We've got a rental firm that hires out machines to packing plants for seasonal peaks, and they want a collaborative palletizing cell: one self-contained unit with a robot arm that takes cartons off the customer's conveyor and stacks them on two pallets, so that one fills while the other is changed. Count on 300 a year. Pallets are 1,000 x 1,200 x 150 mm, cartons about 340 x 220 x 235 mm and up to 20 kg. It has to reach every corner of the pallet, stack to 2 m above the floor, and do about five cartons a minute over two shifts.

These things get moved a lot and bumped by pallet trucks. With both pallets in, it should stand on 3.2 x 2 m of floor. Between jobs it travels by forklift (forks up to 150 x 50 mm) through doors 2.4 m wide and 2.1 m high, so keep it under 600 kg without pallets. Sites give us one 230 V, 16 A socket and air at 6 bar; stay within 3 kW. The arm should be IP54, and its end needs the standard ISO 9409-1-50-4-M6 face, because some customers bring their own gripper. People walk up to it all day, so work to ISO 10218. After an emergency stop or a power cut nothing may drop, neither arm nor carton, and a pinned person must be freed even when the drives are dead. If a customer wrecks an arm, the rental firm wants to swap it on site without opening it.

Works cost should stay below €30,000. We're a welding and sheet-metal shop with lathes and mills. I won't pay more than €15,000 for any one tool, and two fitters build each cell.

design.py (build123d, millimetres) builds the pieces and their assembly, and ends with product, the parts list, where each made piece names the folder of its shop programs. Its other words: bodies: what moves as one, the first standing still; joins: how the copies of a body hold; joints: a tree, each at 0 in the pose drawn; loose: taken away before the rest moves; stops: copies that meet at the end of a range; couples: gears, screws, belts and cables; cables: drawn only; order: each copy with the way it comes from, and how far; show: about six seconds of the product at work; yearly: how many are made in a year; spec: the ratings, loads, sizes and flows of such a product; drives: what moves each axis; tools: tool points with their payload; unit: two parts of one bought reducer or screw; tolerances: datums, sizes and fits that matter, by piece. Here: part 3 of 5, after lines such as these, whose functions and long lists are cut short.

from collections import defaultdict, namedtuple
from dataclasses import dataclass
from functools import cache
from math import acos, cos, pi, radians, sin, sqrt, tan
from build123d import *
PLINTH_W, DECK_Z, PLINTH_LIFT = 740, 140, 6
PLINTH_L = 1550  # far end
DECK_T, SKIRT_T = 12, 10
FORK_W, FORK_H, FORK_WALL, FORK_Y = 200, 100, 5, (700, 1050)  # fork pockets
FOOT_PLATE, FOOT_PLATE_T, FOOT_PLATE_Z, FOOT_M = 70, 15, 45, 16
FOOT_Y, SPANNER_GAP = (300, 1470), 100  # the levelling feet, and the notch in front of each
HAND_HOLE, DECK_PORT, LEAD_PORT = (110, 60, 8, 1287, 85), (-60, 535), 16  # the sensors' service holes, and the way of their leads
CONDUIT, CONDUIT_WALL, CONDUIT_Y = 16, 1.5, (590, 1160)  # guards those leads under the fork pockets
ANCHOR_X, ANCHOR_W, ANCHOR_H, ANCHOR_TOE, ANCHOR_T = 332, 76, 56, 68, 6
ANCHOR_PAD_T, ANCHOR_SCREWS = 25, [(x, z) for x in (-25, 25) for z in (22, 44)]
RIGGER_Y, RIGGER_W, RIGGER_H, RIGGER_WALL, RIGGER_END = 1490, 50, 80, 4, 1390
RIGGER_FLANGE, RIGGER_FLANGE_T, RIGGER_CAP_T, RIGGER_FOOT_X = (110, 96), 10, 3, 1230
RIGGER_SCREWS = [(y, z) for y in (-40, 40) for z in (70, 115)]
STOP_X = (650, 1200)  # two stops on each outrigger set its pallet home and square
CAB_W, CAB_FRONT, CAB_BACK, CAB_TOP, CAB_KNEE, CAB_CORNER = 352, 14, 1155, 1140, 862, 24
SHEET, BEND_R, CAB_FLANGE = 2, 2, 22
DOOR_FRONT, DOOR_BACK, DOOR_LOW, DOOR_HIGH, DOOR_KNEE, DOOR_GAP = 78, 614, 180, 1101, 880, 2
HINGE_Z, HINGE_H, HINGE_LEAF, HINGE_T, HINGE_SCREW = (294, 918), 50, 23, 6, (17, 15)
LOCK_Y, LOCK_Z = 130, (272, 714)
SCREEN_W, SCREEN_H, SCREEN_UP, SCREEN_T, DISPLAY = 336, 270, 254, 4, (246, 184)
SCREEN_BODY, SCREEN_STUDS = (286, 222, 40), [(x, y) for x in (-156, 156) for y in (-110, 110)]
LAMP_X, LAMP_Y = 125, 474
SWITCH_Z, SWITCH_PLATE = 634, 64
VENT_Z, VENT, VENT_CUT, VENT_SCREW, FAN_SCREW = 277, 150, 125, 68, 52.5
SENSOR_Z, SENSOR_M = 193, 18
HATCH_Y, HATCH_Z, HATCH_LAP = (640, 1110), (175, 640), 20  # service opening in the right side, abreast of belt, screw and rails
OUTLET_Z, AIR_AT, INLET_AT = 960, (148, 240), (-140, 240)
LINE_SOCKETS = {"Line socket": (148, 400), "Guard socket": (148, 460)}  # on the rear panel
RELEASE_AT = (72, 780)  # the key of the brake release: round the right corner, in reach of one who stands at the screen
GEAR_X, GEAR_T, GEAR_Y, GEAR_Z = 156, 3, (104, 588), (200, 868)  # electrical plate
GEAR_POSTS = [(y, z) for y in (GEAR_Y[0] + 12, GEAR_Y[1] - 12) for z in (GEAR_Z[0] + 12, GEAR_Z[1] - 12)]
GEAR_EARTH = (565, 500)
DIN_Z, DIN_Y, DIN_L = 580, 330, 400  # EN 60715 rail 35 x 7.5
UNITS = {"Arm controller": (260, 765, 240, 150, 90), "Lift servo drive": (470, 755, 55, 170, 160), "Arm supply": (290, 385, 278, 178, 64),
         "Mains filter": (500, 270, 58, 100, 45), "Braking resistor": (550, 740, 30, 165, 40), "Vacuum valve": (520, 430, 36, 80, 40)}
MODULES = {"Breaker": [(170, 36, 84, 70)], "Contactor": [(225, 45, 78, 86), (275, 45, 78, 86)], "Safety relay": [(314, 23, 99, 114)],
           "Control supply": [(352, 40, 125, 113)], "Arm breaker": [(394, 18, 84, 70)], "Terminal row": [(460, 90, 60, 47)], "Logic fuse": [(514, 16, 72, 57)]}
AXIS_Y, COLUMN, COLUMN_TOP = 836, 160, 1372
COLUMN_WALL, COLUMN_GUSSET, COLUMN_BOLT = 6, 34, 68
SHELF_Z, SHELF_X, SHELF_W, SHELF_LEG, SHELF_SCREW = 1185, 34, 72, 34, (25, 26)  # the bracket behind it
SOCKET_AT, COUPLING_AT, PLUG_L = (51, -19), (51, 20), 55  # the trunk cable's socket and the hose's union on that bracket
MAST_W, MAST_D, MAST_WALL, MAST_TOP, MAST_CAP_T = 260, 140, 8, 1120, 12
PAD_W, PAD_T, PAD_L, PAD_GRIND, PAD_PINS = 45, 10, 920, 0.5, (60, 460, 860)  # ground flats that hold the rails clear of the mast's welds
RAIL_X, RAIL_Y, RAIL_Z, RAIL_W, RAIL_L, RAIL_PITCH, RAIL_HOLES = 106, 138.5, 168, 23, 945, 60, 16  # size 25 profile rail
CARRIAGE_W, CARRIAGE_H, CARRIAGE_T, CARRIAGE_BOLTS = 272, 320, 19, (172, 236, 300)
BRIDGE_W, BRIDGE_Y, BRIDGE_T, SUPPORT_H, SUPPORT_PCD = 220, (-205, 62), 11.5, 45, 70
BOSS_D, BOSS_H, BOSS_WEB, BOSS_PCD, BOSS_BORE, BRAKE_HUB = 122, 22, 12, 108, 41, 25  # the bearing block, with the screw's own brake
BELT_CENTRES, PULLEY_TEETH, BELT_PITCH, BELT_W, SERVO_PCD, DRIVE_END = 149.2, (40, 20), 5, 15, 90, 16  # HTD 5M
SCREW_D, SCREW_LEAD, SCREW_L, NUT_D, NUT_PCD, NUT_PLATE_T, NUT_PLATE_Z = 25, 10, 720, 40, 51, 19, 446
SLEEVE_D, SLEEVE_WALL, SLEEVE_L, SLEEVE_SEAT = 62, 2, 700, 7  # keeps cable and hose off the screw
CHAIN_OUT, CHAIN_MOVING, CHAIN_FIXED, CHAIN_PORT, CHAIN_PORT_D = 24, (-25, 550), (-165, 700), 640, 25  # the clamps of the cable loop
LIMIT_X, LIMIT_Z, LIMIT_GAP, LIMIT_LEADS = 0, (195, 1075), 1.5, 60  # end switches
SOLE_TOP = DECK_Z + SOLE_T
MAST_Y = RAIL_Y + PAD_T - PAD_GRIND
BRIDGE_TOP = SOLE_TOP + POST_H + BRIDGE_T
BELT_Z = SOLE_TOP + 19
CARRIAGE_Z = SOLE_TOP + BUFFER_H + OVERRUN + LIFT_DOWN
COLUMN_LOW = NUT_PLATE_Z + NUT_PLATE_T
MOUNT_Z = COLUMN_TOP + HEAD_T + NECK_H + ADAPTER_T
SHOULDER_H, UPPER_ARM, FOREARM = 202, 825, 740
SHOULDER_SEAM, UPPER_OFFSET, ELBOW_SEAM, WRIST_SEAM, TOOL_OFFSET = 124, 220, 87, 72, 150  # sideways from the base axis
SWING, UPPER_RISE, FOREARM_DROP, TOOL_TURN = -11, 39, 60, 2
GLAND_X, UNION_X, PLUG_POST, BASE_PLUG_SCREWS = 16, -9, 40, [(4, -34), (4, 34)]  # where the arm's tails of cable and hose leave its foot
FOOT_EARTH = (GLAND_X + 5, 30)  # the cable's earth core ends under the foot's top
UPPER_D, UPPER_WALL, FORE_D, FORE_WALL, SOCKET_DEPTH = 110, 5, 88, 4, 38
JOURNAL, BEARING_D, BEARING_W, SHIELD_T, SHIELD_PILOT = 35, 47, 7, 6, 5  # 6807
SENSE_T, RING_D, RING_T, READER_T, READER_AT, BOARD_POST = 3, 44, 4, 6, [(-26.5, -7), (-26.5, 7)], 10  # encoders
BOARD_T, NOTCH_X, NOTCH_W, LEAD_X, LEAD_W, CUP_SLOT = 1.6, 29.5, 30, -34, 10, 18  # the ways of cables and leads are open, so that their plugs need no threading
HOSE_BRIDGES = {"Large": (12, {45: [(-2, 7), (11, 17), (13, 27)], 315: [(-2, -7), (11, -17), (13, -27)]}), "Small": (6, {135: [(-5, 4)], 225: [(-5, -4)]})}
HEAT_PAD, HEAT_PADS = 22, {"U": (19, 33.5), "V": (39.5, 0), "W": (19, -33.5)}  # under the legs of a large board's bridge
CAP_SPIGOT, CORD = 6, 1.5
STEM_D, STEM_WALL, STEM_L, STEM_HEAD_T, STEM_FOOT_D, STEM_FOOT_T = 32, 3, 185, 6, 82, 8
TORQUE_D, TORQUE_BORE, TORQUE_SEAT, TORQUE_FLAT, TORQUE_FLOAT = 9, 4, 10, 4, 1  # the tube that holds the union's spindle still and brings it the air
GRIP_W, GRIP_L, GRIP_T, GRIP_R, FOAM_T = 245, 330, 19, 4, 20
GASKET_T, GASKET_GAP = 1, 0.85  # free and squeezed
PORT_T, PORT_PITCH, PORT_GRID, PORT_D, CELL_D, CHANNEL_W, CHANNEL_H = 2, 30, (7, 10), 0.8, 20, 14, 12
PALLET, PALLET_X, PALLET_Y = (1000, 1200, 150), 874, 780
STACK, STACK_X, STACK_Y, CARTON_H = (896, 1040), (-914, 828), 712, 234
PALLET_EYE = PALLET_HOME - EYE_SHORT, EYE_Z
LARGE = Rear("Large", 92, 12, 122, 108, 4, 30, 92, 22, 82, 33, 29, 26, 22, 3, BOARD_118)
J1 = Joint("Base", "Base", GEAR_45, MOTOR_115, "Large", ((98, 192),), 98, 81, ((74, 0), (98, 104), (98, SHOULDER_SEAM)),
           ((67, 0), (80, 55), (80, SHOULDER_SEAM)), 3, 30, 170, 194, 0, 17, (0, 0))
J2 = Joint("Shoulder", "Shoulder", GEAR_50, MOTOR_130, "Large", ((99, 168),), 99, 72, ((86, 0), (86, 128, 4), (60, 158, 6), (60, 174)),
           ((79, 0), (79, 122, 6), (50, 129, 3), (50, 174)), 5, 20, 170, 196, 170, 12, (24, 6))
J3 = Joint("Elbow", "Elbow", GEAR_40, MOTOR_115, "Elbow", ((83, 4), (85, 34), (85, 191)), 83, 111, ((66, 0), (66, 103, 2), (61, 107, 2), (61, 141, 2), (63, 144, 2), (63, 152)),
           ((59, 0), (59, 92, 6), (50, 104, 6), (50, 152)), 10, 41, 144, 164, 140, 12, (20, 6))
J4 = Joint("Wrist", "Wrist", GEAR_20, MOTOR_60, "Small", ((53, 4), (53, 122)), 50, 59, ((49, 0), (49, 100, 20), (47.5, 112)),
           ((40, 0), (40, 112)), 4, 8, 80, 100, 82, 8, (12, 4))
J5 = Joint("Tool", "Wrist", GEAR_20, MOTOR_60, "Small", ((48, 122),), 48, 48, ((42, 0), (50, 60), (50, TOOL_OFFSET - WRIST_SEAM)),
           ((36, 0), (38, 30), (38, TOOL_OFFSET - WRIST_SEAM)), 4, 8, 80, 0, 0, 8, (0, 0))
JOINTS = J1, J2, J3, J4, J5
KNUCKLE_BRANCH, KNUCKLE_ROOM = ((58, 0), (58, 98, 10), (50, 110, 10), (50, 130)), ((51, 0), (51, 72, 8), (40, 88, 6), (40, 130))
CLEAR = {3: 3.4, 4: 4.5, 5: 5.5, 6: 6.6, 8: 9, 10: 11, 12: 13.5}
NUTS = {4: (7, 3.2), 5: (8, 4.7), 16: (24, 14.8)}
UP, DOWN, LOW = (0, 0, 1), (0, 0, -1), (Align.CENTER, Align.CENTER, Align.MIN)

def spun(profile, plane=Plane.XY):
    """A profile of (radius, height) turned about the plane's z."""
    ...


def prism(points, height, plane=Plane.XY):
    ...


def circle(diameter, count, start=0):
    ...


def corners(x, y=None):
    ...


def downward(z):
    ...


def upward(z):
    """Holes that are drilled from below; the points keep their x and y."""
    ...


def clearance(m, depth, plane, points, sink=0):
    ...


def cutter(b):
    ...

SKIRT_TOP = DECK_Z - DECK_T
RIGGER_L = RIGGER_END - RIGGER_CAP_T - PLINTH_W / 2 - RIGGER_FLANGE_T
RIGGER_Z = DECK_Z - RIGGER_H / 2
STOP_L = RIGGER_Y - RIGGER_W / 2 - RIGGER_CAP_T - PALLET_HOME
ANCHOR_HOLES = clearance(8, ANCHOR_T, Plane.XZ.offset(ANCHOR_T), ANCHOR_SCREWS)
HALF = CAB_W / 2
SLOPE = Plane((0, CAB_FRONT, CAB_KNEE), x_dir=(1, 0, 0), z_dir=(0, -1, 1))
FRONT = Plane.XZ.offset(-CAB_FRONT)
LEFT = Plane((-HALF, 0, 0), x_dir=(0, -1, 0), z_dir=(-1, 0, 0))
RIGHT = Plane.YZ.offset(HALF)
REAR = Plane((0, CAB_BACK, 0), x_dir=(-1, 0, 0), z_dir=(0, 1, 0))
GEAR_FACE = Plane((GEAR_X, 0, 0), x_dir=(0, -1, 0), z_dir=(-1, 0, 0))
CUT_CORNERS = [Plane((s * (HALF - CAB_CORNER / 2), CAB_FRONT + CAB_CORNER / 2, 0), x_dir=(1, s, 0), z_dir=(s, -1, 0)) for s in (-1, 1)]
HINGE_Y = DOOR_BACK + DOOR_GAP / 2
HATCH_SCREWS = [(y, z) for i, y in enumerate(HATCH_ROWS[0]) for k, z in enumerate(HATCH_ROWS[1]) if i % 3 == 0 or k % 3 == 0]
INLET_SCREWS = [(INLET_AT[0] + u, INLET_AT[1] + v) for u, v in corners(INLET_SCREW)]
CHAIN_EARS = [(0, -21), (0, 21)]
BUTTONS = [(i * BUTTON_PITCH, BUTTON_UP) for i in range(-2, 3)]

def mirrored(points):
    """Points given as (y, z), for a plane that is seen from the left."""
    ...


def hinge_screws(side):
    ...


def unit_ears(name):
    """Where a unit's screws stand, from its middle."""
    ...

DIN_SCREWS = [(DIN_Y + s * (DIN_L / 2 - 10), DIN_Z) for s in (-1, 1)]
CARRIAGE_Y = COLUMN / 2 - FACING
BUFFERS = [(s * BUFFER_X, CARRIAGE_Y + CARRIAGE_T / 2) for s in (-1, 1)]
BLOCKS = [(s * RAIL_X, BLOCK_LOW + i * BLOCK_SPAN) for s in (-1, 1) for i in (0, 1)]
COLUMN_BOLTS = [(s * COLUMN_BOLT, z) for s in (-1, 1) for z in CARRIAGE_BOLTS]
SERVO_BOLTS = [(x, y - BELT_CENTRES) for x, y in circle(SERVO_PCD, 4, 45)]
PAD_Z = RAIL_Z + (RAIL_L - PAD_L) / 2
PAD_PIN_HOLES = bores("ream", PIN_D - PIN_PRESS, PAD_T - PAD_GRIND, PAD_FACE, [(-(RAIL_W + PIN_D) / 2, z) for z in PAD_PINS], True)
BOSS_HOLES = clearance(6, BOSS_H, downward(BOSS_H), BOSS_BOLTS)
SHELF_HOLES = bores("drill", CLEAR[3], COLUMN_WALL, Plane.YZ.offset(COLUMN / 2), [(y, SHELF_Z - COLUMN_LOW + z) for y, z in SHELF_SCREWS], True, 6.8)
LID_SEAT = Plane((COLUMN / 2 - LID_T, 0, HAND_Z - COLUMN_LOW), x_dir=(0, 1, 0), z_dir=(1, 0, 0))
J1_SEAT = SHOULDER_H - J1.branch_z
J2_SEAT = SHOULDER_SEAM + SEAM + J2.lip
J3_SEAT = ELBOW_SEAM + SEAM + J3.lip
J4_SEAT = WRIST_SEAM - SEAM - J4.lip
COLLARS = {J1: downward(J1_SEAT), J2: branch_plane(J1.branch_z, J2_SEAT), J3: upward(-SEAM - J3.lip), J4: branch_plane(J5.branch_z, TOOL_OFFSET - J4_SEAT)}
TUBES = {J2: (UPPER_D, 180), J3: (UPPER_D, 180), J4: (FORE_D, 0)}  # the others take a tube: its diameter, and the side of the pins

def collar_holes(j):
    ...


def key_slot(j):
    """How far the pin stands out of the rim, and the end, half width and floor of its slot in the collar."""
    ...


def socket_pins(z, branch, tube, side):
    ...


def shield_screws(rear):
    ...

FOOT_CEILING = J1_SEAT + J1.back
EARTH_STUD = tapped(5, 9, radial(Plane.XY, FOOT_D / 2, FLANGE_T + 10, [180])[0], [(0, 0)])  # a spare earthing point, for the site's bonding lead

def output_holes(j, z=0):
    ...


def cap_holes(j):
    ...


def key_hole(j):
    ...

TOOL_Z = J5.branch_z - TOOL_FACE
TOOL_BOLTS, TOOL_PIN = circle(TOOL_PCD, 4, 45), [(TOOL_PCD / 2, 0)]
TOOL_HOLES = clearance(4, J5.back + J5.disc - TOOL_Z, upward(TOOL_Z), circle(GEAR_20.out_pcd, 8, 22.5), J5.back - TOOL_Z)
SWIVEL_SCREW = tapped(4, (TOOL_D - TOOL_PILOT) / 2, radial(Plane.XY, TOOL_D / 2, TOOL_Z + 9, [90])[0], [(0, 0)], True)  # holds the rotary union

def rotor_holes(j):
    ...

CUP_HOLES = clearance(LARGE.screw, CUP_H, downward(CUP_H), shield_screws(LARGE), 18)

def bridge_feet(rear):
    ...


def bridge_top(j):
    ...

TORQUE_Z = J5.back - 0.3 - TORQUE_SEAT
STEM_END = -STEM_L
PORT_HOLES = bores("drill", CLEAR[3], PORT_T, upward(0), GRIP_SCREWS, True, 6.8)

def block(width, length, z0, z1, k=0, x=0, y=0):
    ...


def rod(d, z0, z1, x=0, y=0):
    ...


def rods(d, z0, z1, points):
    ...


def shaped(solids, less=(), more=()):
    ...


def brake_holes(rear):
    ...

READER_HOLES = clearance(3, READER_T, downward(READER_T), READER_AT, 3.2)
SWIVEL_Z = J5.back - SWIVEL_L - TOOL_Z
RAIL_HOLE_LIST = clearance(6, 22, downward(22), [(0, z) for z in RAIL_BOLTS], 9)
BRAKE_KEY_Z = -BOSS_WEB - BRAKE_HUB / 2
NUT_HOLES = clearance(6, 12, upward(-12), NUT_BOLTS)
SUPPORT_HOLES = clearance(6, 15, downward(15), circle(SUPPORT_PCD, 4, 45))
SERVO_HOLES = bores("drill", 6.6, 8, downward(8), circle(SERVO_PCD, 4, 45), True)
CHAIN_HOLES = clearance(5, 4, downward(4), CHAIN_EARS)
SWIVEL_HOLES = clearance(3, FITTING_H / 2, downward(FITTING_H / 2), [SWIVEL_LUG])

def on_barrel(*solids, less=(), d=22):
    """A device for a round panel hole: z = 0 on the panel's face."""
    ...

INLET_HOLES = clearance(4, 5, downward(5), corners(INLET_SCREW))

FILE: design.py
def make_air_unit():
    upright = lambda d, y0, y1: Solid.make_cylinder(d / 2, y1 - y0, Plane((0, y0, 30), z_dir=(0, 1, 0)))
    return on_barrel(block(40, 40, 0, 52, 4), upright(34, -85, -20), upright(28, 20, 56), rod(40, 52, 68), less=[rod(6, -12, 10)])


def make_screen():
    w, h, depth = SCREEN_BODY
    return shaped([block(SCREEN_W, SCREEN_H, 0, SCREEN_T, 3), block(w, h, -depth, 0, 2), *rods(4, -10, 0, SCREEN_STUDS)], [block(DISPLAY[0] + 2.4, DISPLAY[1] + 2.4, SCREEN_T - 2, SCREEN_T, 0, 0, 5)])


def make_screen_glass():
    return shaped([block(*DISPLAY, SCREEN_T - 2, SCREEN_T - 0.5, 0, 0, 5)])


def make_grille():
    slats = [prism([(y + 5, 2), (y + 6.5, 2), (y - 3, 10), (y - 5.5, 10)], 126, Plane.YZ.offset(-63)) for y in range(-55, 60, 10)]
    with BuildPart() as grille:
        add(block(VENT, VENT, 0, 10, 5))
        chamfer(grille.edges().group_by(Axis.Z)[-1], 3)
        add(block(VENT_CUT - 1, VENT_CUT - 1, -12, 0, 3))
        add([block(124, 124, 2, 10), rod(114, -12, -1), *rods(4, 0, 9, corners(VENT_SCREW)), *rods(4, -12, -1, corners(FAN_SCREW))], mode=Mode.SUBTRACT)  # the filter mat stays between
        add(slats)
    return grille.part


FAN_HOLES = clearance(4, 25, downward(25), corners(FAN_SCREW))


def make_fan():
    blades = [Solid.make_box(38, 20, 1.5, Plane((17, -10, 0))).rotate(Axis.X, 35).moved(Pos(0, 0, 12)).rotate(Axis.Z, 360 * i / 7) for i in range(7)]
    return shaped([block(120, 120, 0, 25, 6)], [rod(116, 0, 25), *[cutter(b) for b in FAN_HOLES]], [rod(44, 0, 22), block(118, 6, 0, 3), block(6, 118, 0, 3), *blades])


def make_hinge_leaf(side):
    """Along y; side 1 is the cabinet's leaf with the pin, -1 the door's."""
    along = lambda d, y0, y1: Solid.make_cylinder(d / 2, y1 - y0, Plane((0, y0, HINGE_T), z_dir=(0, 1, 0)))
    spans = [(-HINGE_H / 2, -9), (9, HINGE_H / 2)] if side > 0 else [(-8.8, 8.8)]
    leaf = [block(HINGE_LEAF - 6, HINGE_H, 0, HINGE_T, 2, -side * (HINGE_LEAF + 6) / 2)]
    leaf += [s for a, b in spans for s in (along(11, a, b), block(8, b - a, 1, HINGE_T, 0, -side * 4, (a + b) / 2))]
    holes = rods(4, 0, HINGE_T, hinge_threads(side))
    return shaped(leaf + [along(5, -10, 10)], holes) if side > 0 else shaped(leaf, holes + [along(5.1, -10, 10)])


def hinge_threads(side):
    return [(-side * HINGE_SCREW[0], s * HINGE_SCREW[1]) for s in (-1, 1)]


def make_lock_case():
    return shaped([rod(22, -16, 0), spun([(0, 0), (14, 0), (14, 5, -2), (0, 5)])], [rod(12.1, -16, 5), rod(17.1, -2, 5)])


def make_lock_spindle():
    return shaped([rod(12, -16.1, -2), rod(17, -1.95, 2), block(7, 7, 2, 7), block(8, 8, -19, -16.1)])

def make_lock_tongue():
    reach, bears = LOCK_Y - DOOR_FRONT - 1, -2 * SHEET
    side = [(-9, -16.1), (18, -16.1), (30, bears), (reach, bears), (reach, bears - 2.5), (31, bears - 2.5), (19, -18.6), (-9, -18.6)]
    return shaped([prism(side, -18, Plane.XZ.offset(9))], [block(8, 8, -19, -16)])


def make_unit(name):
    _, _, width, height, depth = UNITS[name]
    vents = [block(3, 0.6 * height, depth - 1.5, depth, 0, x) for x in range(10 - width // 2, width // 2 - 8, 10)]
    return shaped([block(width, height, 0, depth, 2), block(width, height + 28, 0, 2, 2)], rods(CLEAR[4], 0, 2, unit_ears(name)) + vents)


def make_din_rail():
    half = [(13.5, 0), (13.5, 6.5), (17.5, 6.5), (17.5, 7.5), (12.5, 7.5), (12.5, 1)]
    return shaped([prism(half + mirrored(half)[::-1], DIN_L, Plane.YZ.offset(-DIN_L / 2))], rods(CLEAR[4], 0, 1, [(y - DIN_Y, 0) for y, _ in DIN_SCREWS]))


def make_module(name):
    _, width, height, depth = MODULES[name][0]
    hooks = [prism([(s * 17.55, 7.5), (s * 17.55, 6.5), (s * 16.9, 6.5), (s * 17.8, 3.5), (s * 19, 3.5), (s * 19, 7.5)], width, Plane.YZ.offset(-width / 2)) for s in (-1, 1)]
    return shaped([block(width, height, 7.5, 0.7 * depth), block(width, 0.55 * height, 7.5, depth), *hooks])


def make_pallet():
    width, length, height = PALLET
    forks = [block(320, length, 0, height - 42, 0, s * 241) for s in (-1, 1)] + [block(width, 270, 42, height - 46, 0, 0, s * 300) for s in (-1, 1)]
    return shaped([block(width, length, 0, height, 4)], forks)


def make_carton(across, along):
    with BuildPart() as carton:
        Box(STACK[0] / across - 3, STACK[1] / along - 3, CARTON_H, align=LOW)
        chamfer(carton.edges(), 2)
    return carton.part


# ================================================================ where each copy stands, in the order of assembly
PLACES, BODIES, JOINS, ORDER, SCREWS = defaultdict(list), defaultdict(list), [], [], {}
SCREW_NAMES = {"ISO4762": "Cap screw", "ISO7380": "Button screw", "ISO10642": "Countersunk screw"}
X, Y, Z, HERE = Vector(1, 0, 0), Vector(0, 1, 0), Vector(0, 0, 1), Location()


def put(name, body, *places):
    first = len(PLACES[name]) + 1
    PLACES[name] += [p.location if isinstance(p, Plane) else p for p in places]
    made = [f"{name}-{first + i}" for i in range(len(places))]
    BODIES[body] += made
    return made


def listed(vector):
    return [round(v, 5) for v in vector]


def step(steps, made, way=None, travel=0, **words):
    steps.append({"put": made, **({"from": listed(way), "travel": travel} if way else {}), **words})
    return made


def fit(steps, name, body, place, way=None, travel=0, **words):
    return step(steps, put(name, body, place), way, travel, **words)[0]


def group(name, steps):
    ORDER.append({"group": name, "steps": steps})
    return ["@" + name]


def join(how, piece, *others):
    JOINS.extend([piece, other, how] for other in others)


def axis_of(frame):
    return Plane(frame).z_dir


def screw_in(steps, body, frame, holes, m, length, standard="ISO4762", sunk=0, onward=(), dry=False):
    """A screw in each of these holes of the piece that stands at frame. onward: the rest of its way out of a closed room.
    All get medium thread lock but the dry ones, which touch plastics, carry an earth or are undone for service."""
    name = f"{SCREW_NAMES[standard]} M{m}x{length}" + " with thread lock" * (not dry)
    SCREWS[name] = standard, m, length
    ways = defaultdict(list)
    for b in holes:
        seat = frame * Plane(b.at + b.way * (b.sink + sunk), z_dir=-b.way).location
        ways[tuple(listed(axis_of(seat)))] += put(name, body, seat)
    for way, made in ways.items():
        travel = length + holes[0].sink + 4
        if onward:
            step(steps, made, path=[listed(move) for move in (Vector(way) * travel, *onward)])
        else:
            step(steps, made, Vector(way), travel)


def screw_through(steps, body, plane, points, m, length, standard="ISO4762", **words):
    screw_in(steps, body, HERE, clearance(m, 0, plane, points), m, length, standard, **words)


def at(plane, u=0, v=0, w=0):
    return plane.location * Pos(u, v, w)


def mount_device(steps, plane, u, v, front, behind, *faces, turning="frame"):
    """A panel device: its head from outside, its nut or contact block from inside."""
    place = at(plane, u, v)
    step(steps, put(front, "frame", place) + [c for name in faces for c in put(name, turning, place)], plane.z_dir, 60)
    fit(steps, behind, "frame", place, path=[listed(plane.z_dir * (-45 if front == "Bay sensor" else -14)), *[listed(plane.x_dir * -u)] * (plane is REAR)])


# Earth studs, on the inside: the body, and the place with its lug along +y
INSIDE_LEFT, INSIDE_RIGHT = Plane.YZ.offset(SHEET - HALF), Plane((HALF - SHEET, 0, 0), x_dir=-Y, z_dir=-X)
EARTHS = {"Deck": ("frame", at(downward(DECK_Z), 60, 400)), "Front panel": ("frame", at(Plane((0, CAB_FRONT + SHEET, 0), x_dir=-X, z_dir=Y), -100, 460)),
          "Left side": ("frame", at(INSIDE_LEFT, DOOR_BACK + 60, 420) * Rot(0, 0, 180)), "Door": ("door", at(INSIDE_LEFT, DOOR_BACK - 50, 420) * Rot(0, 0, 180)),
          "Right side": ("frame", at(INSIDE_RIGHT, 32 - HATCH_Y[0], 420) * Rot(0, 0, 180)), "Side cover": ("frame", at(INSIDE_RIGHT, -HATCH_Y[0] - 78, 420, -SHEET) * Rot(0, 0, 180))}


def weld_stud(steps, piece):
    body, place = EARTHS[piece]
    join("weld", fit(steps, "Earth stud", body, place, axis_of(place), 12), f"{piece}-1")  # stud-welded before the coat, and masked


def bond(steps, piece, onward=()):
    body, place = EARTHS[piece]
    for name, z in (("Earth lug", 0.8), ("Lock washer", 1.6), ("Nut M4", 2.5)):
        fit(steps, name, body, place * Pos(0, 0, z), path=[listed(move) for move in (axis_of(place) * 40, *onward)])


def grommet(steps, name, body, place, holder):
    join("snap", fit(steps, name, body, place, axis_of(place), 20), holder)


PALLET_EYES = [Plane((s * PLINTH_W / 2, *PALLET_EYE), x_dir=(0, s, 0), z_dir=(s, 0, 0)) for s in (-1, 1)]
CONDUIT_Z = SKIRT_TOP - FORK_H - CONDUIT / 2


def lay_plinth():
    steps = []
    deck = fit(steps, "Deck", "frame", Pos(0, 0, SKIRT_TOP))
    ends = step(steps, put("End skirt", "frame", Plane.XZ.offset(-SKIRT_T), Plane.XZ.offset(-PLINTH_L)), -Z, 20)
    sides = step(steps, put("Side skirt", "frame", Plane.YZ.offset(-PLINTH_W / 2), Plane.YZ.offset(PLINTH_W / 2 - SKIRT_T)), -Z, 130)
    forks = step(steps, put("Fork tube", "frame", *[at(Plane.YZ, y, SKIRT_TOP - FORK_H / 2, SKIRT_T - PLINTH_W / 2) for y in FORK_Y]), -Z, 130)
    inset = SKIRT_T + FOOT_PLATE / 2
    feet = [(s * (PLINTH_W / 2 - inset), y) for y in FOOT_Y for s in (-1, 1)]
    plates = step(steps, put("Foot plate", "frame", *[Pos(x, y, FOOT_PLATE_Z) for x, y in feet]), -Z, 70)
    join("weld", deck, *ends, *sides, *forks)  # MAG fillets from inside, outer seams ground flush
    for side in sides:
        join("weld", side, *ends, *forks)
    for i, foot_plate in enumerate(plates):
        join("weld", foot_plate, sides[i % 2])
    conduit = fit(steps, "Lead conduit", "frame", at(Plane.XZ, DECK_PORT[0], CONDUIT_Z, -CONDUIT_Y[1]), -Z, 40)
    join("weld", conduit, *forks)
    weld_stud(steps, "Deck")
    anchors = [Pos(s * ANCHOR_X, y, 0) * Rot(0, 0, turn) for y, turn in ((0, 0), (PLINTH_L, 180)) for s in (-1, 1)]
    for i, anchor in enumerate(anchors):
        join("weld", fit(steps, "Anchor pad", "frame", anchor * Plane.XZ.location, Y if i > 1 else -Y, 20), ends[i // 2])
    plinth, riggers = group("plinth", steps), []
    for s in (-1, 1):
        steps, root = [], Plane((s * PLINTH_W / 2, RIGGER_Y, 0), x_dir=(0, s, 0), z_dir=(s, 0, 0))
        tube = fit(steps, "Outrigger", "frame", at(root, 0, RIGGER_Z, RIGGER_FLANGE_T))
        join("weld", tube, fit(steps, "Outrigger flange", "frame", root, -s * X, 20), fit(steps, "Outrigger cap", "frame", at(root, 0, RIGGER_Z, RIGGER_FLANGE_T + RIGGER_L), s * X, 20),
             fit(steps, "Foot plate", "frame", Pos(s * RIGGER_FOOT_X, RIGGER_Y, FOOT_PLATE_Z), -Z, 20))
        for x in STOP_X:
            place = at(Plane.XZ, s * x, RIGGER_Z, RIGGER_W / 2 - RIGGER_Y)
            join("weld", fit(steps, "Pallet stop", "frame", place, -Y, 20), tube, fit(steps, "Outrigger cap", "frame", place * Pos(0, 0, STOP_L), -Y, 20))
        riggers.append((group(f"outrigger {len(riggers) + 1}", steps), root))
        feet.append((s * RIGGER_FOOT_X, RIGGER_Y))
    levellers = []
    for x, y in feet:
        steps = []
        fit(steps, "Levelling foot", "frame", Pos(x, y, 0))
        fit(steps, "Nut M16", "frame", Pos(x, y, FOOT_PLATE_Z - NUTS[16][1]), Z, 90)
        levellers.append(group(f"foot {len(levellers) + 1}", steps))
    steps = []
    step(steps, plinth)
    for rigger, root in riggers:
        step(steps, rigger, root.z_dir, 30)
        screw_through(steps, "frame", root.offset(RIGGER_FLANGE_T), RIGGER_SCREWS, 8, 20)
    bond(steps, "Deck")
    grommet(steps, "Deck grommet", "frame", Pos(*DECK_PORT, SKIRT_TOP), deck)
    for y, way in zip(CONDUIT_Y, (-Y, Y)):
        join("press", fit(steps, "Conduit bush", "frame", at(Plane((DECK_PORT[0], y, CONDUIT_Z), x_dir=X, z_dir=way)), path=[listed(way * 14), [0, 0, -60]]), conduit)
    for eye in PALLET_EYES:  # set 1 under the skirt's face, out of the pallets' way
        fit(steps, "Pallet sensor", "frame", at(eye, w=-1), eye.z_dir, 50)
        fit(steps, "Pallet sensor nut", "frame", at(eye, w=SHEET - SKIRT_T), path=[listed(eye.z_dir * -40), [0, 0, -130]])
    for leveller in levellers:
        step(steps, leveller, -Z, 120)
    for i, anchor in enumerate(anchors):
        place = anchor * Pos(0, -ANCHOR_PAD_T, 0)
        fit(steps, "Anchor bracket", "frame", place, Y if i > 1 else -Y, 20)
        screw_in(steps, "frame", place, ANCHOR_HOLES, 8, 20)
    return group("base", steps)


LIFT = Pos(0, AXIS_Y, 0)
MAST_FACE, RAIL_SEAT = Plane.XZ.offset(-AXIS_Y - MAST_Y), Plane.XZ.offset(-AXIS_Y - RAIL_Y)
CARRIAGE = LIFT * Pos(0, CARRIAGE_Y + CARRIAGE_T, CARRIAGE_Z) * Plane.XZ.location
SHELF, LID = LIFT * Pos(0, 0, SHELF_Z), LIFT * Pos(0, 0, COLUMN_LOW) * LID_SEAT.location
BRIDGE = LIFT * Pos(0, 0, BRIDGE_TOP)
SERVO = BRIDGE * Pos(0, -BELT_CENTRES, 0)
SCREW_SEAT = BRIDGE * Pos(0, 0, BOSS_H)
SCREW_BRAKE = SCREW_SEAT * Pos(0, 0, -BOSS_WEB) * Rot(180, 0, 0)
CHAIN_ENDS = Plane((COLUMN / 2, AXIS_Y + CHAIN_MOVING[0], CHAIN_MOVING[1]), x_dir=Y, z_dir=X), Plane((HALF - SHEET, AXIS_Y + CHAIN_FIXED[0], CHAIN_FIXED[1]), x_dir=-Y, z_dir=-X)


def lay_mast():
    steps, pads = [], [LIFT * Pos(s * RAIL_X, MAST_Y - PAD_T / 2, PAD_Z) for s in (-1, 1)]
    mast = fit(steps, "Mast", "frame", LIFT * Pos(0, MAST_Y + MAST_D / 2, SOLE_TOP))
    seats = step(steps, put("Rail pad", "frame", *pads), -Y, 20)
    join("weld", mast, *seats)  # stitched down both sides
    tube, steps = group("mast tube", steps), []
    sole = fit(steps, "Mast sole", "frame", LIFT * Pos(0, 0, DECK_Z))
    step(steps, tube, Z, 20)
    join("weld", mast, sole, fit(steps, "Mast cap", "frame", LIFT * Pos(0, 0, MAST_TOP), Z, 20))  # MAG fillets of 6 all round, behind the rails' ends
    weldment, steps = group("mast weldment", steps), []  # stress-relieved; then the pads and the sole's lands are ground in one set-up
    step(steps, weldment)
    join("press", seats[1], *step(steps, put("Cross pin", "frame", *[pads[1] * Plane(b.at - b.way * 4, z_dir=b.way).location for b in PAD_PIN_HOLES]), -Y, 15))
    for s in (-1, 1):
        rail = at(RAIL_SEAT, s * RAIL_X, RAIL_Z)
        blocks = put("Guide block", "column", *[at(RAIL_SEAT, x, CARRIAGE_Z + z) for x, z in BLOCKS if x * s > 0])
        step(steps, put("Guide rail", "frame", rail) + blocks, -Y, 400)
        spans = [CARRIAGE_Z + z - RAIL_Z for _, z in BLOCKS[:2]]
        covered = [b for b in RAIL_HOLE_LIST if any(abs(b.at.Y - z) < 50 for z in spans)]
        screw_in(steps, "frame", rail, [b for b in RAIL_HOLE_LIST if b not in covered], 6, 25)
        screw_in(steps, "frame", rail, covered, 6, 25)
        steps[-1]["aside"] = {b: [0, 0, 125] for b in blocks}
    step(steps, put("Buffer", "frame", *[LIFT * Pos(x, y, SOLE_TOP) for x, y in BUFFERS]), Z, 30)
    step(steps, put("Buffer", "frame", *[LIFT * Pos(x, y, MAST_TOP) * Rot(180, 0, 0) for x, y in BUFFERS]), -Z, 30)
    step(steps, put("End switch", "frame", *[at(MAST_FACE, LIMIT_X, z) for z in LIMIT_Z]), -Y, 30)
    grommet(steps, "Mast grommet", "frame", at(Plane.YZ, AXIS_Y + MAST_Y + MAST_D / 2, SOLE_TOP + LIMIT_LEADS, MAST_W / 2 - MAST_WALL), mast)
    return group("mast", steps)


def bulkhead(steps, name, nut, place):
    fit(steps, name, "column", place, axis_of(place), 30)
    fit(steps, nut, "column", place, -axis_of(place), 30)


def lay_column():
    steps, nut = [], LIFT * Pos(0, 0, NUT_PLATE_Z)
    join("glue", fit(steps, "Nut plate", "column", nut), fit(steps, "Screw sleeve", "column", nut * Pos(0, 0, NUT_PLATE_T - SLEEVE_SEAT), Z, 20))
    sleeved, steps = group("nut plate", steps), []
    fit(steps, "Socket bracket", "column", SHELF)
    bulkhead(steps, "Base connector", "Connector nut", SHELF * Pos(*SOCKET_AT, 0))
    bulkhead(steps, "Hose union", "Hose union nut", SHELF * Pos(*COUPLING_AT, 0))
    shelf, steps = group("socket bracket", steps), []
    column = fit(steps, "Column", "column", LIFT * Pos(0, 0, COLUMN_LOW))
    grommet(steps, "Column grommet", "column", at(Plane.YZ, AXIS_Y + CHAIN_MOVING[0], CHAIN_PORT, COLUMN / 2 - COLUMN_WALL), column)
    step(steps, sleeved, -Z, SLEEVE_L + 20)
    step(steps, shelf, Z, 260)
    screw_in(steps, "column", LIFT * Pos(0, 0, COLUMN_LOW), SHELF_HOLES, 3, 10, "ISO10642", 0.04)
    screw_in(steps, "column", LIFT, clearance(10, 0, upward(NUT_PLATE_Z), corners(COLUMN_BOLT)), 10, 35)
    fit(steps, "Carriage plate", "column", CARRIAGE, Y, 20)
    screw_in(steps, "column", CARRIAGE, clearance(10, 0, upward(0), COLUMN_BOLTS), 10, 35)
    fit(steps, "Cable clamp", "column", CHAIN_ENDS[0], X, 20)
    screw_in(steps, "column", CHAIN_ENDS[0].location, CHAIN_HOLES, 5, 10)
    step(steps, put("Ball screw", "screw", SCREW_SEAT) + put("Ball nut", "column", nut), -Z, 700)
    screw_in(steps, "column", nut, NUT_HOLES, 6, 25, "ISO7380")  # low heads, which clear the screw's support with the buffers squeezed
    step(steps, put("Screw support", "frame", SCREW_SEAT) + put("Screw support race", "screw", SCREW_SEAT), -Z, 110)
    fit(steps, "Bearing block", "frame", BRIDGE, -Z, 70)
    fit(steps, "Key", "screw", SCREW_SEAT * Pos(0, 0, BRAKE_KEY_Z), path=[[10, 0, 0], [0, 0, -50]])
    step(steps, put("Screw brake", "frame", SCREW_BRAKE) + put("Screw brake disc", "screw", SCREW_BRAKE), -Z, 60)
    screw_in(steps, "frame", SCREW_BRAKE, brake_holes(LARGE), 4, 25)
    fit(steps, "Drive bridge", "frame", BRIDGE * Pos(0, 0, -BRIDGE_T), -Z, 50)
    for frame, holes, length in ((SCREW_SEAT, SUPPORT_HOLES, 25), (BRIDGE, BOSS_HOLES, 35)):
        for side in (-1, 1):
            screw_in(steps, "frame", frame, [b for b in holes if b.at.X * side > 0], 6, length, onward=[X * side * 150])
    rotor = put("Lift servo rotor", "servo", SERVO)
    step(steps, put("Lift servo", "frame", SERVO) + rotor, Z, 1300)
    step(steps, put("Washer M5", "frame", *[SERVO * Pos(b.at) for b in SERVO_HOLES]), Z, 200)
    screw_in(steps, "frame", SERVO, SERVO_HOLES, 5, 30, sunk=-1)
    for name, z in (("Washer M5", 1), ("Nut M5", 1 + NUTS[5][1])):
        step(steps, put(name, "frame", *[BRIDGE * Pos(x, y, -BRIDGE_T - z) for x, y in SERVO_BOLTS]), -Z, 30)
    for name, body, frame in (("Screw pulley", "screw", BRIDGE), ("Servo pulley", "servo", SERVO)):
        place = frame * Pos(0, 0, BELT_Z - BRIDGE_TOP)
        fit(steps, "Key", body, place, X, 10)
        fit(steps, name, body, place, -Z, 30)
        fit(steps, "Set screw with thread lock", body, place * Plane.XZ.offset(DRIVE_END / 2 + 5).location, -Y, 35)
    fit(steps, "Lift belt", "frame", LIFT * Pos(0, 0, BELT_Z), in_place="wound")  # laid over the pulleys while the motor is slid back; it is then drawn forward and tightened
    return group("column", steps)


def lay_cabinet():
    steps = []
    right = fit(steps, "Right side", "frame", HERE)
    join("press", right, *step(steps, put("Clinch nut", "frame", *[at(INSIDE_RIGHT, -y, z) for y, z in HATCH_SCREWS]), -X, 10))
    weld_stud(steps, "Right side")
    panel, steps = group("right side", steps), []
    left = fit(steps, "Left side", "frame", HERE)
    join("weld", left, fit(steps, "Door frame", "frame", Plane.YZ.offset(SHEET - HALF), X, 40))  # spot welds
    console = fit(steps, "Console", "frame", HERE, X, 20)
    rear = fit(steps, "Rear panel", "frame", HERE, Y, 20)
    step(steps, panel, X, 40)
    front = fit(steps, "Front panel", "frame", HERE, -Y, 60)
    for sheet in (console, rear, front):  # TIG corner seams, ground smooth
        join("weld", sheet, left, right)
    join("weld", console, rear, front)
    for piece in ("Left side", "Front panel"):
        weld_stud(steps, piece)
    shell, steps = group("cabinet weldment", steps), []
    step(steps, shell)
    for piece in ("Left side", "Front panel", "Right side"):
        bond(steps, piece, [-Z * 350])
    join("glue", *step(steps, put("Touch screen", "frame", at(SLOPE, 0, SCREEN_UP)) + put("Screen glass", "frame", at(SLOPE, 0, SCREEN_UP)), SLOPE.z_dir, 60))
    for x, y in SCREEN_STUDS:
        fit(steps, "Nut M4", "frame", at(SLOPE, x, SCREEN_UP + y, -SHEET - NUTS[4][1]), path=[listed(SLOPE.z_dir * -50), [-x, 0, 0], [0, 0, -1000]])
    mount_device(steps, SLOPE, *BUTTONS[0], "Service socket", "Socket nut")
    for place, lens in zip(BUTTONS[1:4], ("Start lens", "Reset lens", "Halt lens")):
        mount_device(steps, SLOPE, *place, "Button bezel", "Button contacts", lens)
    mount_device(steps, SLOPE, *BUTTONS[4], "Stop button", "Stop contacts")
    for s, corner in zip((-1, 1), CUT_CORNERS):
        mount_device(steps, downward(CAB_TOP), s * LAMP_X, LAMP_Y, "Lamp base", "Lamp nut", "Lamp dome")
        mount_device(steps, corner, 0, SENSOR_Z, "Bay sensor", "Bay sensor nut")
    mount_device(steps, FRONT, 0, SWITCH_Z, "Main switch plate", "Main switch body", "Main switch knob", turning="main switch")
    fit(steps, "Release key switch", "frame", at(RIGHT, *RELEASE_AT), X, 60)
    fit(steps, "Release contacts", "frame", at(RIGHT, *RELEASE_AT), path=[[-60, 0, 0], [0, 0, -800]])
    fit(steps, "Power inlet", "frame", at(REAR, *INLET_AT), Y, 30)
    screw_in(steps, "frame", at(REAR, *INLET_AT), INLET_HOLES, 4, 12, "ISO7380", dry=True)
    step(steps, put("Nut M4", "frame", *[at(REAR, u, v, -SHEET - NUTS[4][1]) for u, v in INLET_SCREWS]), path=[[0, -40, 0], [-60, 0, 0], [0, 0, -200]])
    for name, place in LINE_SOCKETS.items():
        mount_device(steps, REAR, *place, name, f"{name} nut")
    mount_device(steps, REAR, *AIR_AT, "Filter regulator", "Regulator nut")
    lay_grille(steps, FRONT, VENT_Z)
    lay_grille(steps, REAR, OUTLET_Z)
    fan = at(FRONT, 0, VENT_Z, -12) * Rot(180, 0, 0)
    fit(steps, "Fan", "frame", fan, Y, 20)
    screw_in(steps, "frame", fan, FAN_HOLES, 4, 35, dry=True)
    fit(steps, "Cable clamp", "frame", CHAIN_ENDS[1], -X, 20)
    screw_in(steps, "frame", CHAIN_ENDS[1].location, clearance(5, 0, upward(-SHEET), CHAIN_EARS), 5, 12, "ISO7380")
    step(steps, put("Nut M5", "frame", *[at(CHAIN_ENDS[1], *ear, 4) for ear in CHAIN_EARS]), -X, 45)
    step(steps, put("Plate spacer", "frame", *[at(Plane.YZ, y, z, GEAR_X + GEAR_T) for y, z in GEAR_POSTS]), -X, 20)
    screw_through(steps, "frame", RIGHT, GEAR_POSTS, 6, 8, "ISO7380")
    return group("cabinet", steps)


def lay_grille(steps, plane, z):
    fit(steps, "Filter grille", "frame", at(plane, 0, z), plane.z_dir, 30)
    screw_in(steps, "frame", at(plane, 0, z), clearance(4, 0, upward(-SHEET), corners(VENT_SCREW)), 4, 10, "ISO7380", dry=True)


def lay_electrics():
    steps = []
    fit(steps, "Electrical plate", "frame", Plane.YZ.offset(GEAR_X))
    for name, (y, z, *_) in UNITS.items():
        fit(steps, name, "frame", at(GEAR_FACE, -y, z), -X, 20)
        screw_through(steps, "frame", GEAR_FACE.offset(2), [(u - y, z + v) for u, v in unit_ears(name)], 4, 8, "ISO7380", dry=True)
    fit(steps, "Earth lug", "frame", at(GEAR_FACE, -GEAR_EARTH[0], GEAR_EARTH[1]), -X, 20)
    fit(steps, "Lock washer", "frame", at(GEAR_FACE, -GEAR_EARTH[0], GEAR_EARTH[1], 0.8), -X, 20)
    screw_through(steps, "frame", GEAR_FACE.offset(1.7), mirrored([GEAR_EARTH]), 4, 8, "ISO7380", dry=True)  # the plate's own earth
    rail = fit(steps, "Mounting rail", "frame", at(GEAR_FACE, -DIN_Y, DIN_Z), -X, 20)
    screw_through(steps, "frame", GEAR_FACE.offset(1), mirrored(DIN_SCREWS), 4, 8, "ISO7380")
    for name, modules in MODULES.items():
        for y, *_ in modules:
            join("snap", fit(steps, name, "frame", at(GEAR_FACE, -y, DIN_Z), -X, 20), rail)
    return group("electrics", steps)


def lay_door():
    steps = []
    fit(steps, "Door", "door", Plane.YZ.offset(-HALF))
    weld_stud(steps, "Door")
    bond(steps, "Door")
    for i, z in enumerate(LOCK_Z):
        place = at(LEFT, -LOCK_Y, z)
        step(steps, put("Lock case", "door", place) + put("Lock spindle", f"lock {i + 1}", place), -X, 30)
        fit(steps, "Lock nut", "door", place, X, 25)
    for z in HINGE_Z:
        step(steps, put("Door leaf", "door", at(LEFT, -HINGE_Y, z)) + put("Frame leaf", "frame", at(LEFT, -HINGE_Y, z)), -X, 20)
    screw_through(steps, "door", Plane.YZ.offset(SHEET - HALF), hinge_screws(-1), 4, 8, "ISO7380")
    return group("door", steps)


# The arm's frames. ARM: x along the arm, -y the side on which the upper arm stands
ARM = LIFT * Rot(0, 0, SWING)
SHOULDER = Vector(0, 0, MOUNT_Z + SHOULDER_H)
ELBOW = SHOULDER + Vector(cos(radians(UPPER_RISE)), 0, sin(radians(UPPER_RISE))) * UPPER_ARM
WRIST = ELBOW + Vector(cos(radians(FOREARM_DROP)), 0, -sin(radians(FOREARM_DROP))) * FOREARM
UPPER_WAY, FORE_WAY = (ELBOW - SHOULDER).normalized(), (WRIST - ELBOW).normalized()


def on_arm(point, aside, x_dir, z_dir):
    return ARM * Plane(point - Y * aside, x_dir=x_dir, z_dir=z_dir).location


FOOT = LIFT * Pos(0, 0, MOUNT_Z)
KNUCKLE = on_arm(ELBOW, ELBOW_SEAM, FORE_WAY, Y)
FRAMES = {J1: on_arm(Z * (MOUNT_Z + J1_SEAT), 0, -Y, Z), J2: on_arm(SHOULDER, J2_SEAT, UPPER_WAY, -Y), J3: on_arm(ELBOW, J3_SEAT, -UPPER_WAY, -Y),
          J4: on_arm(WRIST, J4_SEAT, -FORE_WAY, Y), J5: on_arm(WRIST - Z * J5.branch_z, TOOL_OFFSET, Y, Z)}
NEIGHBOURS = {J1: FOOT, J2: FRAMES[J1], J3: KNUCKLE, J4: FRAMES[J5]}
OUTPUTS = {**{j: frame * COLLARS[j].location for j, frame in NEIGHBOURS.items()}, J5: Pos(FRAMES[J5].position) * Rot(0, 0, TOOL_TURN)}
TOOL = OUTPUTS[J5] * Pos(0, 0, TOOL_Z)
GRIPPER = TOOL * Pos(0, 0, STEM_END - GRIP_T)
PORT_PLATE = GRIPPER * Pos(0, 0, -GASKET_GAP - PORT_T)
FOAM = PORT_PLATE * Pos(0, 0, -FOAM_T)
SIDES = {J1: ("turret", "column"), J2: ("upper arm", "turret"), J3: ("upper arm", "forearm"), J4: ("forearm", "wrist"), J5: ("wrist", "tool")}  # the housing's body, the output's
DRIVES = {}


def lay_link(body, first, second, tube_name, tube_place, way):
    """Two castings, bonded and pinned on a tube."""
    steps = []
    tube = fit(steps, tube_name, body, tube_place)
    for (piece, frame, pins), sign in ((first, -1), (second, 1)):
        casting = fit(steps, piece, body, frame, way * sign, SOCKET_DEPTH + 10)
        join("glue", casting, tube)
        for b in pins:
            seat = frame * Plane(b.at + b.way, z_dir=b.way).location
            join("press", fit(steps, "Cross pin", body, seat, -axis_of(seat), 15), casting, tube)  # holes are reamed together in the bonding jig
    return steps


def fitting_z(j):
    return bridge_top(j) + TORQUE_FLOAT * (j is J5)


def lay_hose_bridge(steps, j):
    """Two screws and the bridge's two standoffs hold the board. The swivel's stem turns with the joint's output, so that the hose is never twisted."""
    rear, frame, (case, output), m = j.rear, FRAMES[j], SIDES[j], j.rear.screw
    way, surface, feet, top = axis_of(frame), j.board_z + BOARD_T, bridge_feet(rear), frame * Pos(0, 0, bridge_top(j))
    free = [circle(rear.pcd, 1, angle)[0] for angle in range(45, 360, 90) if angle not in HOSE_BRIDGES[rear.name][1]]
    screw_in(steps, case, frame, clearance(m, 0, downward(surface), free), m, 2 * m)
    step(steps, put(f"{rear.name} bridge standoff", case, *[frame * Pos(x, y, surface) for x, y in feet]), way, 60)
    bridge = put(f"{rear.name} hose bridge", case, top * Pos(0, 0, -SHEET))
    if j is not J5:  # the hose parts at the union nuts, so that the board lifts out
        bench = []
        step(bench, bridge)
        step(bench, put("Hose swivel", case, top) + put("Hose swivel stem", output, top), Plane(frame).x_dir, 60)
        screw_in(bench, case, top, SWIVEL_HOLES, 3, 6)
        bridge = group(f"{j.name.lower()} hose bridge", bench)
    step(steps, bridge, way, 60)
    screw_in(steps, case, top, clearance(m, 0, downward(0), feet), m, 2 * m)

def lay_drive(steps, j):
    """Motor, reducer, brake, encoders and board, into the housing."""
    g, rear, frame, (case, output), spin = j.gear, j.rear, FRAMES[j], SIDES[j], f"{j.name.lower()} rotor"
    way, housing, bench, m = axis_of(frame), f"{j.name} housing-1", [], rear.screw
    on = lambda z: frame * Pos(0, 0, z)
    size, motor = f"Reducer {g.size}", f"Motor {j.motor.od}"
    reducer = step(bench, put(f"{size} case", case, frame) + put(f"{size} output bearing ring", output, OUTPUTS[j]) + put(f"{size} wave generator", spin, frame))
    shaft = fit(bench, f"{j.kit} rotor shaft", spin, frame, way, 20)
    seat = rotor_holes(j)[1]
    screw_in(bench, spin, frame, clearance(g.stub_screw, 0, downward(seat), circle(g.stub_pcd, 6)), g.stub_screw, 5 * round((seat - g.stub_end + 6) / 5))
    rotor = fit(bench, f"{motor} rotor", spin, on(j.stack_z), way, 110)
    join("glue", rotor, shaft)
    unit = group(f"{j.name.lower()} reducer", bench)
    stator = step(steps, put(f"{motor} stator", case, on(j.stack_z)) + put(f"{motor} windings", case, on(j.stack_z)), -way, 130)[0]
    join("glue", stator, housing)
    step(steps, unit, -way, 190)
    screw_in(steps, case, frame, clearance(g.screw, 0, upward(-g.flange), circle(g.pcd, g.count)), g.screw, {6: 25, 3: 14}[g.screw])
    reach = j.cap_z - j.cup_end + 25
    inner = put("Bearing inner ring", spin, on(j.cup_end - SHIELD_PILOT))
    outer = put("Bearing outer ring", case, on(j.cup_end - SHIELD_PILOT))
    step(steps, inner + outer, way, reach)
    join("press", shaft, *inner)
    join("glue", fit(steps, f"{rear.name} end shield", case, on(j.cup_end), way, reach), *outer)  # retaining compound
    shield = j.cup_end + SHIELD_T
    if rear is LARGE:
        screw_in(steps, case, on(j.cup_end), CUP_HOLES, m, 25)
    else:
        step(steps, put("Small standoff", case, *[on(shield) * Pos(x, y, 0) for x, y in shield_screws(rear)]), way, reach)
    disc = put(f"{j.brake} brake disc", spin, on(shield))
    step(steps, put(f"{j.brake} brake", case, on(shield)) + disc, way, reach)
    screw_in(steps, case, on(shield), brake_holes(rear), m, 25 if rear is LARGE else 14)
    ring = put(f"{rear.name} motor encoder ring", spin, on(j.sense_z - READER_T))
    step(steps, ring + put("Motor encoder reader", case, on(j.sense_z - READER_T)), way, reach)
    join("press", shaft, *ring)
    bench = []
    flange = fit(bench, {J1: "Arm foot", J5: "Tool flange"}.get(j, f"{j.name} output flange"), output, FOOT if j is J1 else OUTPUTS[j])
    if j.spigot:
        pin = OUTPUTS[j] * Plane(key_hole(j)[0].at + X * key_slot(j)[0], z_dir=-X).location
        join("press", fit(bench, "Cross pin", output, pin, -axis_of(pin), 15), flange)
    tube = fit(bench, f"{j.kit} output shaft", output, OUTPUTS[j], way, 30)
    join("glue", tube, flange)
    step(steps, group(f"{j.name.lower()} output", bench), -way, 230)
    screw_in(steps, output, OUTPUTS[j], TOOL_HOLES if j is J5 else output_holes(j), g.out_screw, j.disc + {8: 13, 4: 6}[g.out_screw])
    bench = []
    sense = fit(bench, f"{rear.name} encoder plate", case, on(j.sense_z))
    join("snap", fit(bench, f"{rear.name} support bush", case, on(j.sense_z), way, 10), sense)
    if rear is LARGE:
        join("glue", sense, *step(bench, put("Heat pad", case, *[on(j.sense_z + SENSE_T) * Pos(*place, 0) for place in HEAT_PADS.values()]), way, 10))  # by their own tack
    step(steps, group(f"{j.name.lower()} encoder plate", bench), way, reach)
    step(steps, put(f"{rear.name} board standoff", case, *[on(j.sense_z + SENSE_T) * Pos(x, y, 0) for x, y in circle(rear.pcd, 4, 45)]), way, reach)
    ring = put(f"{rear.name} output encoder ring", output, OUTPUTS[j] * Pos(0, 0, j.tube_end - RING_T))
    step(steps, ring + put("Output encoder reader", case, on(j.sense_z + SENSE_T)), way, reach)
    join("press", tube, *ring)  # with it pulled off, flange and shaft draw out, and brake and reducer can be changed
    screw_in(steps, case, on(j.sense_z + SENSE_T), READER_HOLES, 3, 10)  # into the lower reader's threaded inserts
    fit(steps, f"{rear.name} drive board", case, on(j.board_z), way, reach)
    lay_hose_bridge(steps, j)
    DRIVES[j] = stator, rotor, reducer[2], reducer[1]


def couple(steps, j, body):
    """The radial screws that clamp a joint's collar on its output flange, and the band over the seam."""
    if j.spigot:
        screw_in(steps, body, NEIGHBOURS[j], collar_holes(j), j.radial[1], 25 if j.rear is LARGE else 16, "ISO10642", 0.4)
    holder = {J1: "Arm foot-1", J2: "Base housing-1", J3: "Forearm elbow-1", J4: "Tool housing-1"}[j]
    join("press", fit(steps, f"{j.name} seam band", body, OUTPUTS[j], in_place="opened"), holder)  # stretched over the collar


def close_cap(steps, j):
    bench, body, place = [], SIDES[j][0], FRAMES[j] * Pos(0, 0, j.cap_z)
    fit(bench, f"{j.name} cap", body, place)
    fit(bench, f"Cap seal {j.cap_bore}", body, place * Pos(0, 0, -CAP_SPIGOT / 2), -axis_of(place), 10)
    step(steps, group(f"{j.name.lower()} cap", bench), axis_of(place), 60)
    screw_in(steps, body, place, cap_holes(j), j.rear.screw, 12 if j.rear is LARGE else 10)


def lay_connector():
    steps, low = [], FOOT_CEILING - PLUG_POST
    fit(steps, "Connector plate", "column", FOOT * Pos(0, 0, low - SHEET))
    gland = FOOT * Pos(GLAND_X, 0, low - SHEET) * Rot(180, 0, 30)
    step(steps, [c for name in ("body", "seal", "dome nut") for c in put(f"Cable gland {name}", "column", gland)], -Z, 30)
    fit(steps, "Cable gland locknut", "column", gland, Z, 30)
    bulkhead(steps, "Hose union", "Hose union nut", FOOT * Pos(UNION_X, 0, low))
    return group("connector", steps)


def lay_arm():
    """The four links, each with its drives, and from them the whole arm."""
    upper_way, fore_way = Plane(FRAMES[J2]).x_dir, Plane(KNUCKLE).x_dir
    turret, wrist = [], []
    fit(turret, "Base housing", "turret", FRAMES[J1])
    upper = lay_link("upper arm", ("Shoulder housing", FRAMES[J2], socket_pins(J2.branch_z, J2.branch, *TUBES[J2])),
                     ("Elbow housing", FRAMES[J3], socket_pins(J3.branch_z, J3.branch, *TUBES[J3])), "Upper arm tube", on_arm(SHOULDER, UPPER_OFFSET, -Y, UPPER_WAY), upper_way)
    fore = lay_link("forearm", ("Forearm elbow", KNUCKLE, socket_pins(ELBOW_SEAM, KNUCKLE_BRANCH, FORE_D, 0)),
                    ("Wrist housing", FRAMES[J4], socket_pins(J4.branch_z, J4.branch, *TUBES[J4])), "Forearm tube", on_arm(ELBOW, 0, Y, FORE_WAY), fore_way)
    fit(wrist, "Tool housing", "wrist", FRAMES[J5])
    for steps, j in ((turret, J1), (upper, J2), (upper, J3), (fore, J4), (wrist, J5)):
        lay_drive(steps, j)
    turret, upper, fore, wrist = [group(name, steps) for name, steps in (("turret", turret), ("upper arm", upper), ("forearm", fore), ("wrist", wrist))]
    steps, swivel, ejector = [], TOOL * Pos(0, 0, SWIVEL_Z), GRIPPER * Pos(0, 0, GRIP_T)
    fit(steps, "Ejector", "tool", ejector)
    fit(steps, "Nose seal", "tool", ejector * Pos(0, 0, -3.7), -Z, 10)
    sealed, steps = group("ejector", steps), []
    _, spindle = step(steps, put("Rotary union", "tool", swivel) + put("Rotary union spindle", "wrist", FRAMES[J5] * Pos(0, 0, TOOL_Z + SWIVEL_Z)))
    join("glue", spindle, fit(steps, "Torque tube", "wrist", FRAMES[J5] * Pos(0, 0, TORQUE_Z), Z, 20))  # retaining compound, which also seals it
    union, connector, steps = group("rotary union", steps), lay_connector(), []
    step(steps, turret)
    couple(steps, J1, "column")
    earth = FOOT * Pos(*FOOT_EARTH, FOOT_CEILING) * Rot(180, 0, 0)
    for name, z in (("Earth lug", 0), ("Lock washer", 0.8)):
        fit(steps, name, "column", earth * Pos(0, 0, z), -Z, 90)
    screw_in(steps, "column", earth, clearance(4, 0, downward(1.7), [(0, 0)]), 4, 8, "ISO7380", dry=True)
    step(steps, put("Connector standoff", "column", *[FOOT * Pos(x, y, FOOT_CEILING) * Rot(180, 0, 0) for x, y in BASE_PLUG_SCREWS]), -Z, 90)
    step(steps, connector, -Z, 60)
    screw_in(steps, "column", FOOT, clearance(4, 0, upward(FOOT_CEILING - PLUG_POST - SHEET), BASE_PLUG_SCREWS), 4, 8)
    screw_in(steps, "column", FOOT, EARTH_STUD, 5, 6, "ISO7380", dry=True)
    for link, j, sign in ((upper, J2, 1), (fore, J3, -1), (wrist, J4, -1)):
        step(steps, link, axis_of(FRAMES[j]) * sign, 80)
        couple(steps, j, SIDES[j][1])
    step(steps, union, -Z, 200)
    hole = SWIVEL_SCREW[0]
    point = OUTPUTS[J5] * Plane(hole.at + hole.way * (hole.depth - 5 + 0.03), z_dir=-hole.way).location
    fit(steps, "Set screw with thread lock", "tool", point, axis_of(point), 25)
    fit(steps, "Hose elbow", "wrist", FRAMES[J5] * Pos(0, 0, fitting_z(J5)), Z, 30)
    step(steps, sealed, -Z, 30)
    for j in JOINTS:
        close_cap(steps, j)
    return group("arm", steps)


def lay_gripper():
    steps = []
    tube = fit(steps, "Stem tube", "tool", TOOL)
    head = fit(steps, "Stem head", "tool", TOOL, Z, 20)
    join("weld", tube, head, fit(steps, "Stem foot", "tool", TOOL * Pos(0, 0, STEM_END), -Z, 20))  # TIG fillets
    stem, steps = group("stem weldment", steps), []
    step(steps, stem)
    join("press", fit(steps, "Tool dowel", "tool", TOOL * Pos(*TOOL_PIN[0], -STEM_HEAD_T), Z, 20), head)
    stem, steps = group("stem", steps), []
    fit(steps, "Vacuum body", "tool", GRIPPER)
    fit(steps, "Gasket", "tool", GRIPPER * Pos(0, 0, -(GASKET_T + GASKET_GAP) / 2), -Z, 20)
    ports = fit(steps, "Port plate", "tool", PORT_PLATE, -Z, 20)
    screw_in(steps, "tool", PORT_PLATE, PORT_HOLES, 3, 10, "ISO10642", 0.04)
    join("glue", fit(steps, "Foam pad", "tool", FOAM, -Z, 20), ports)  # adhesive backing
    return stem, group("gripper", steps)
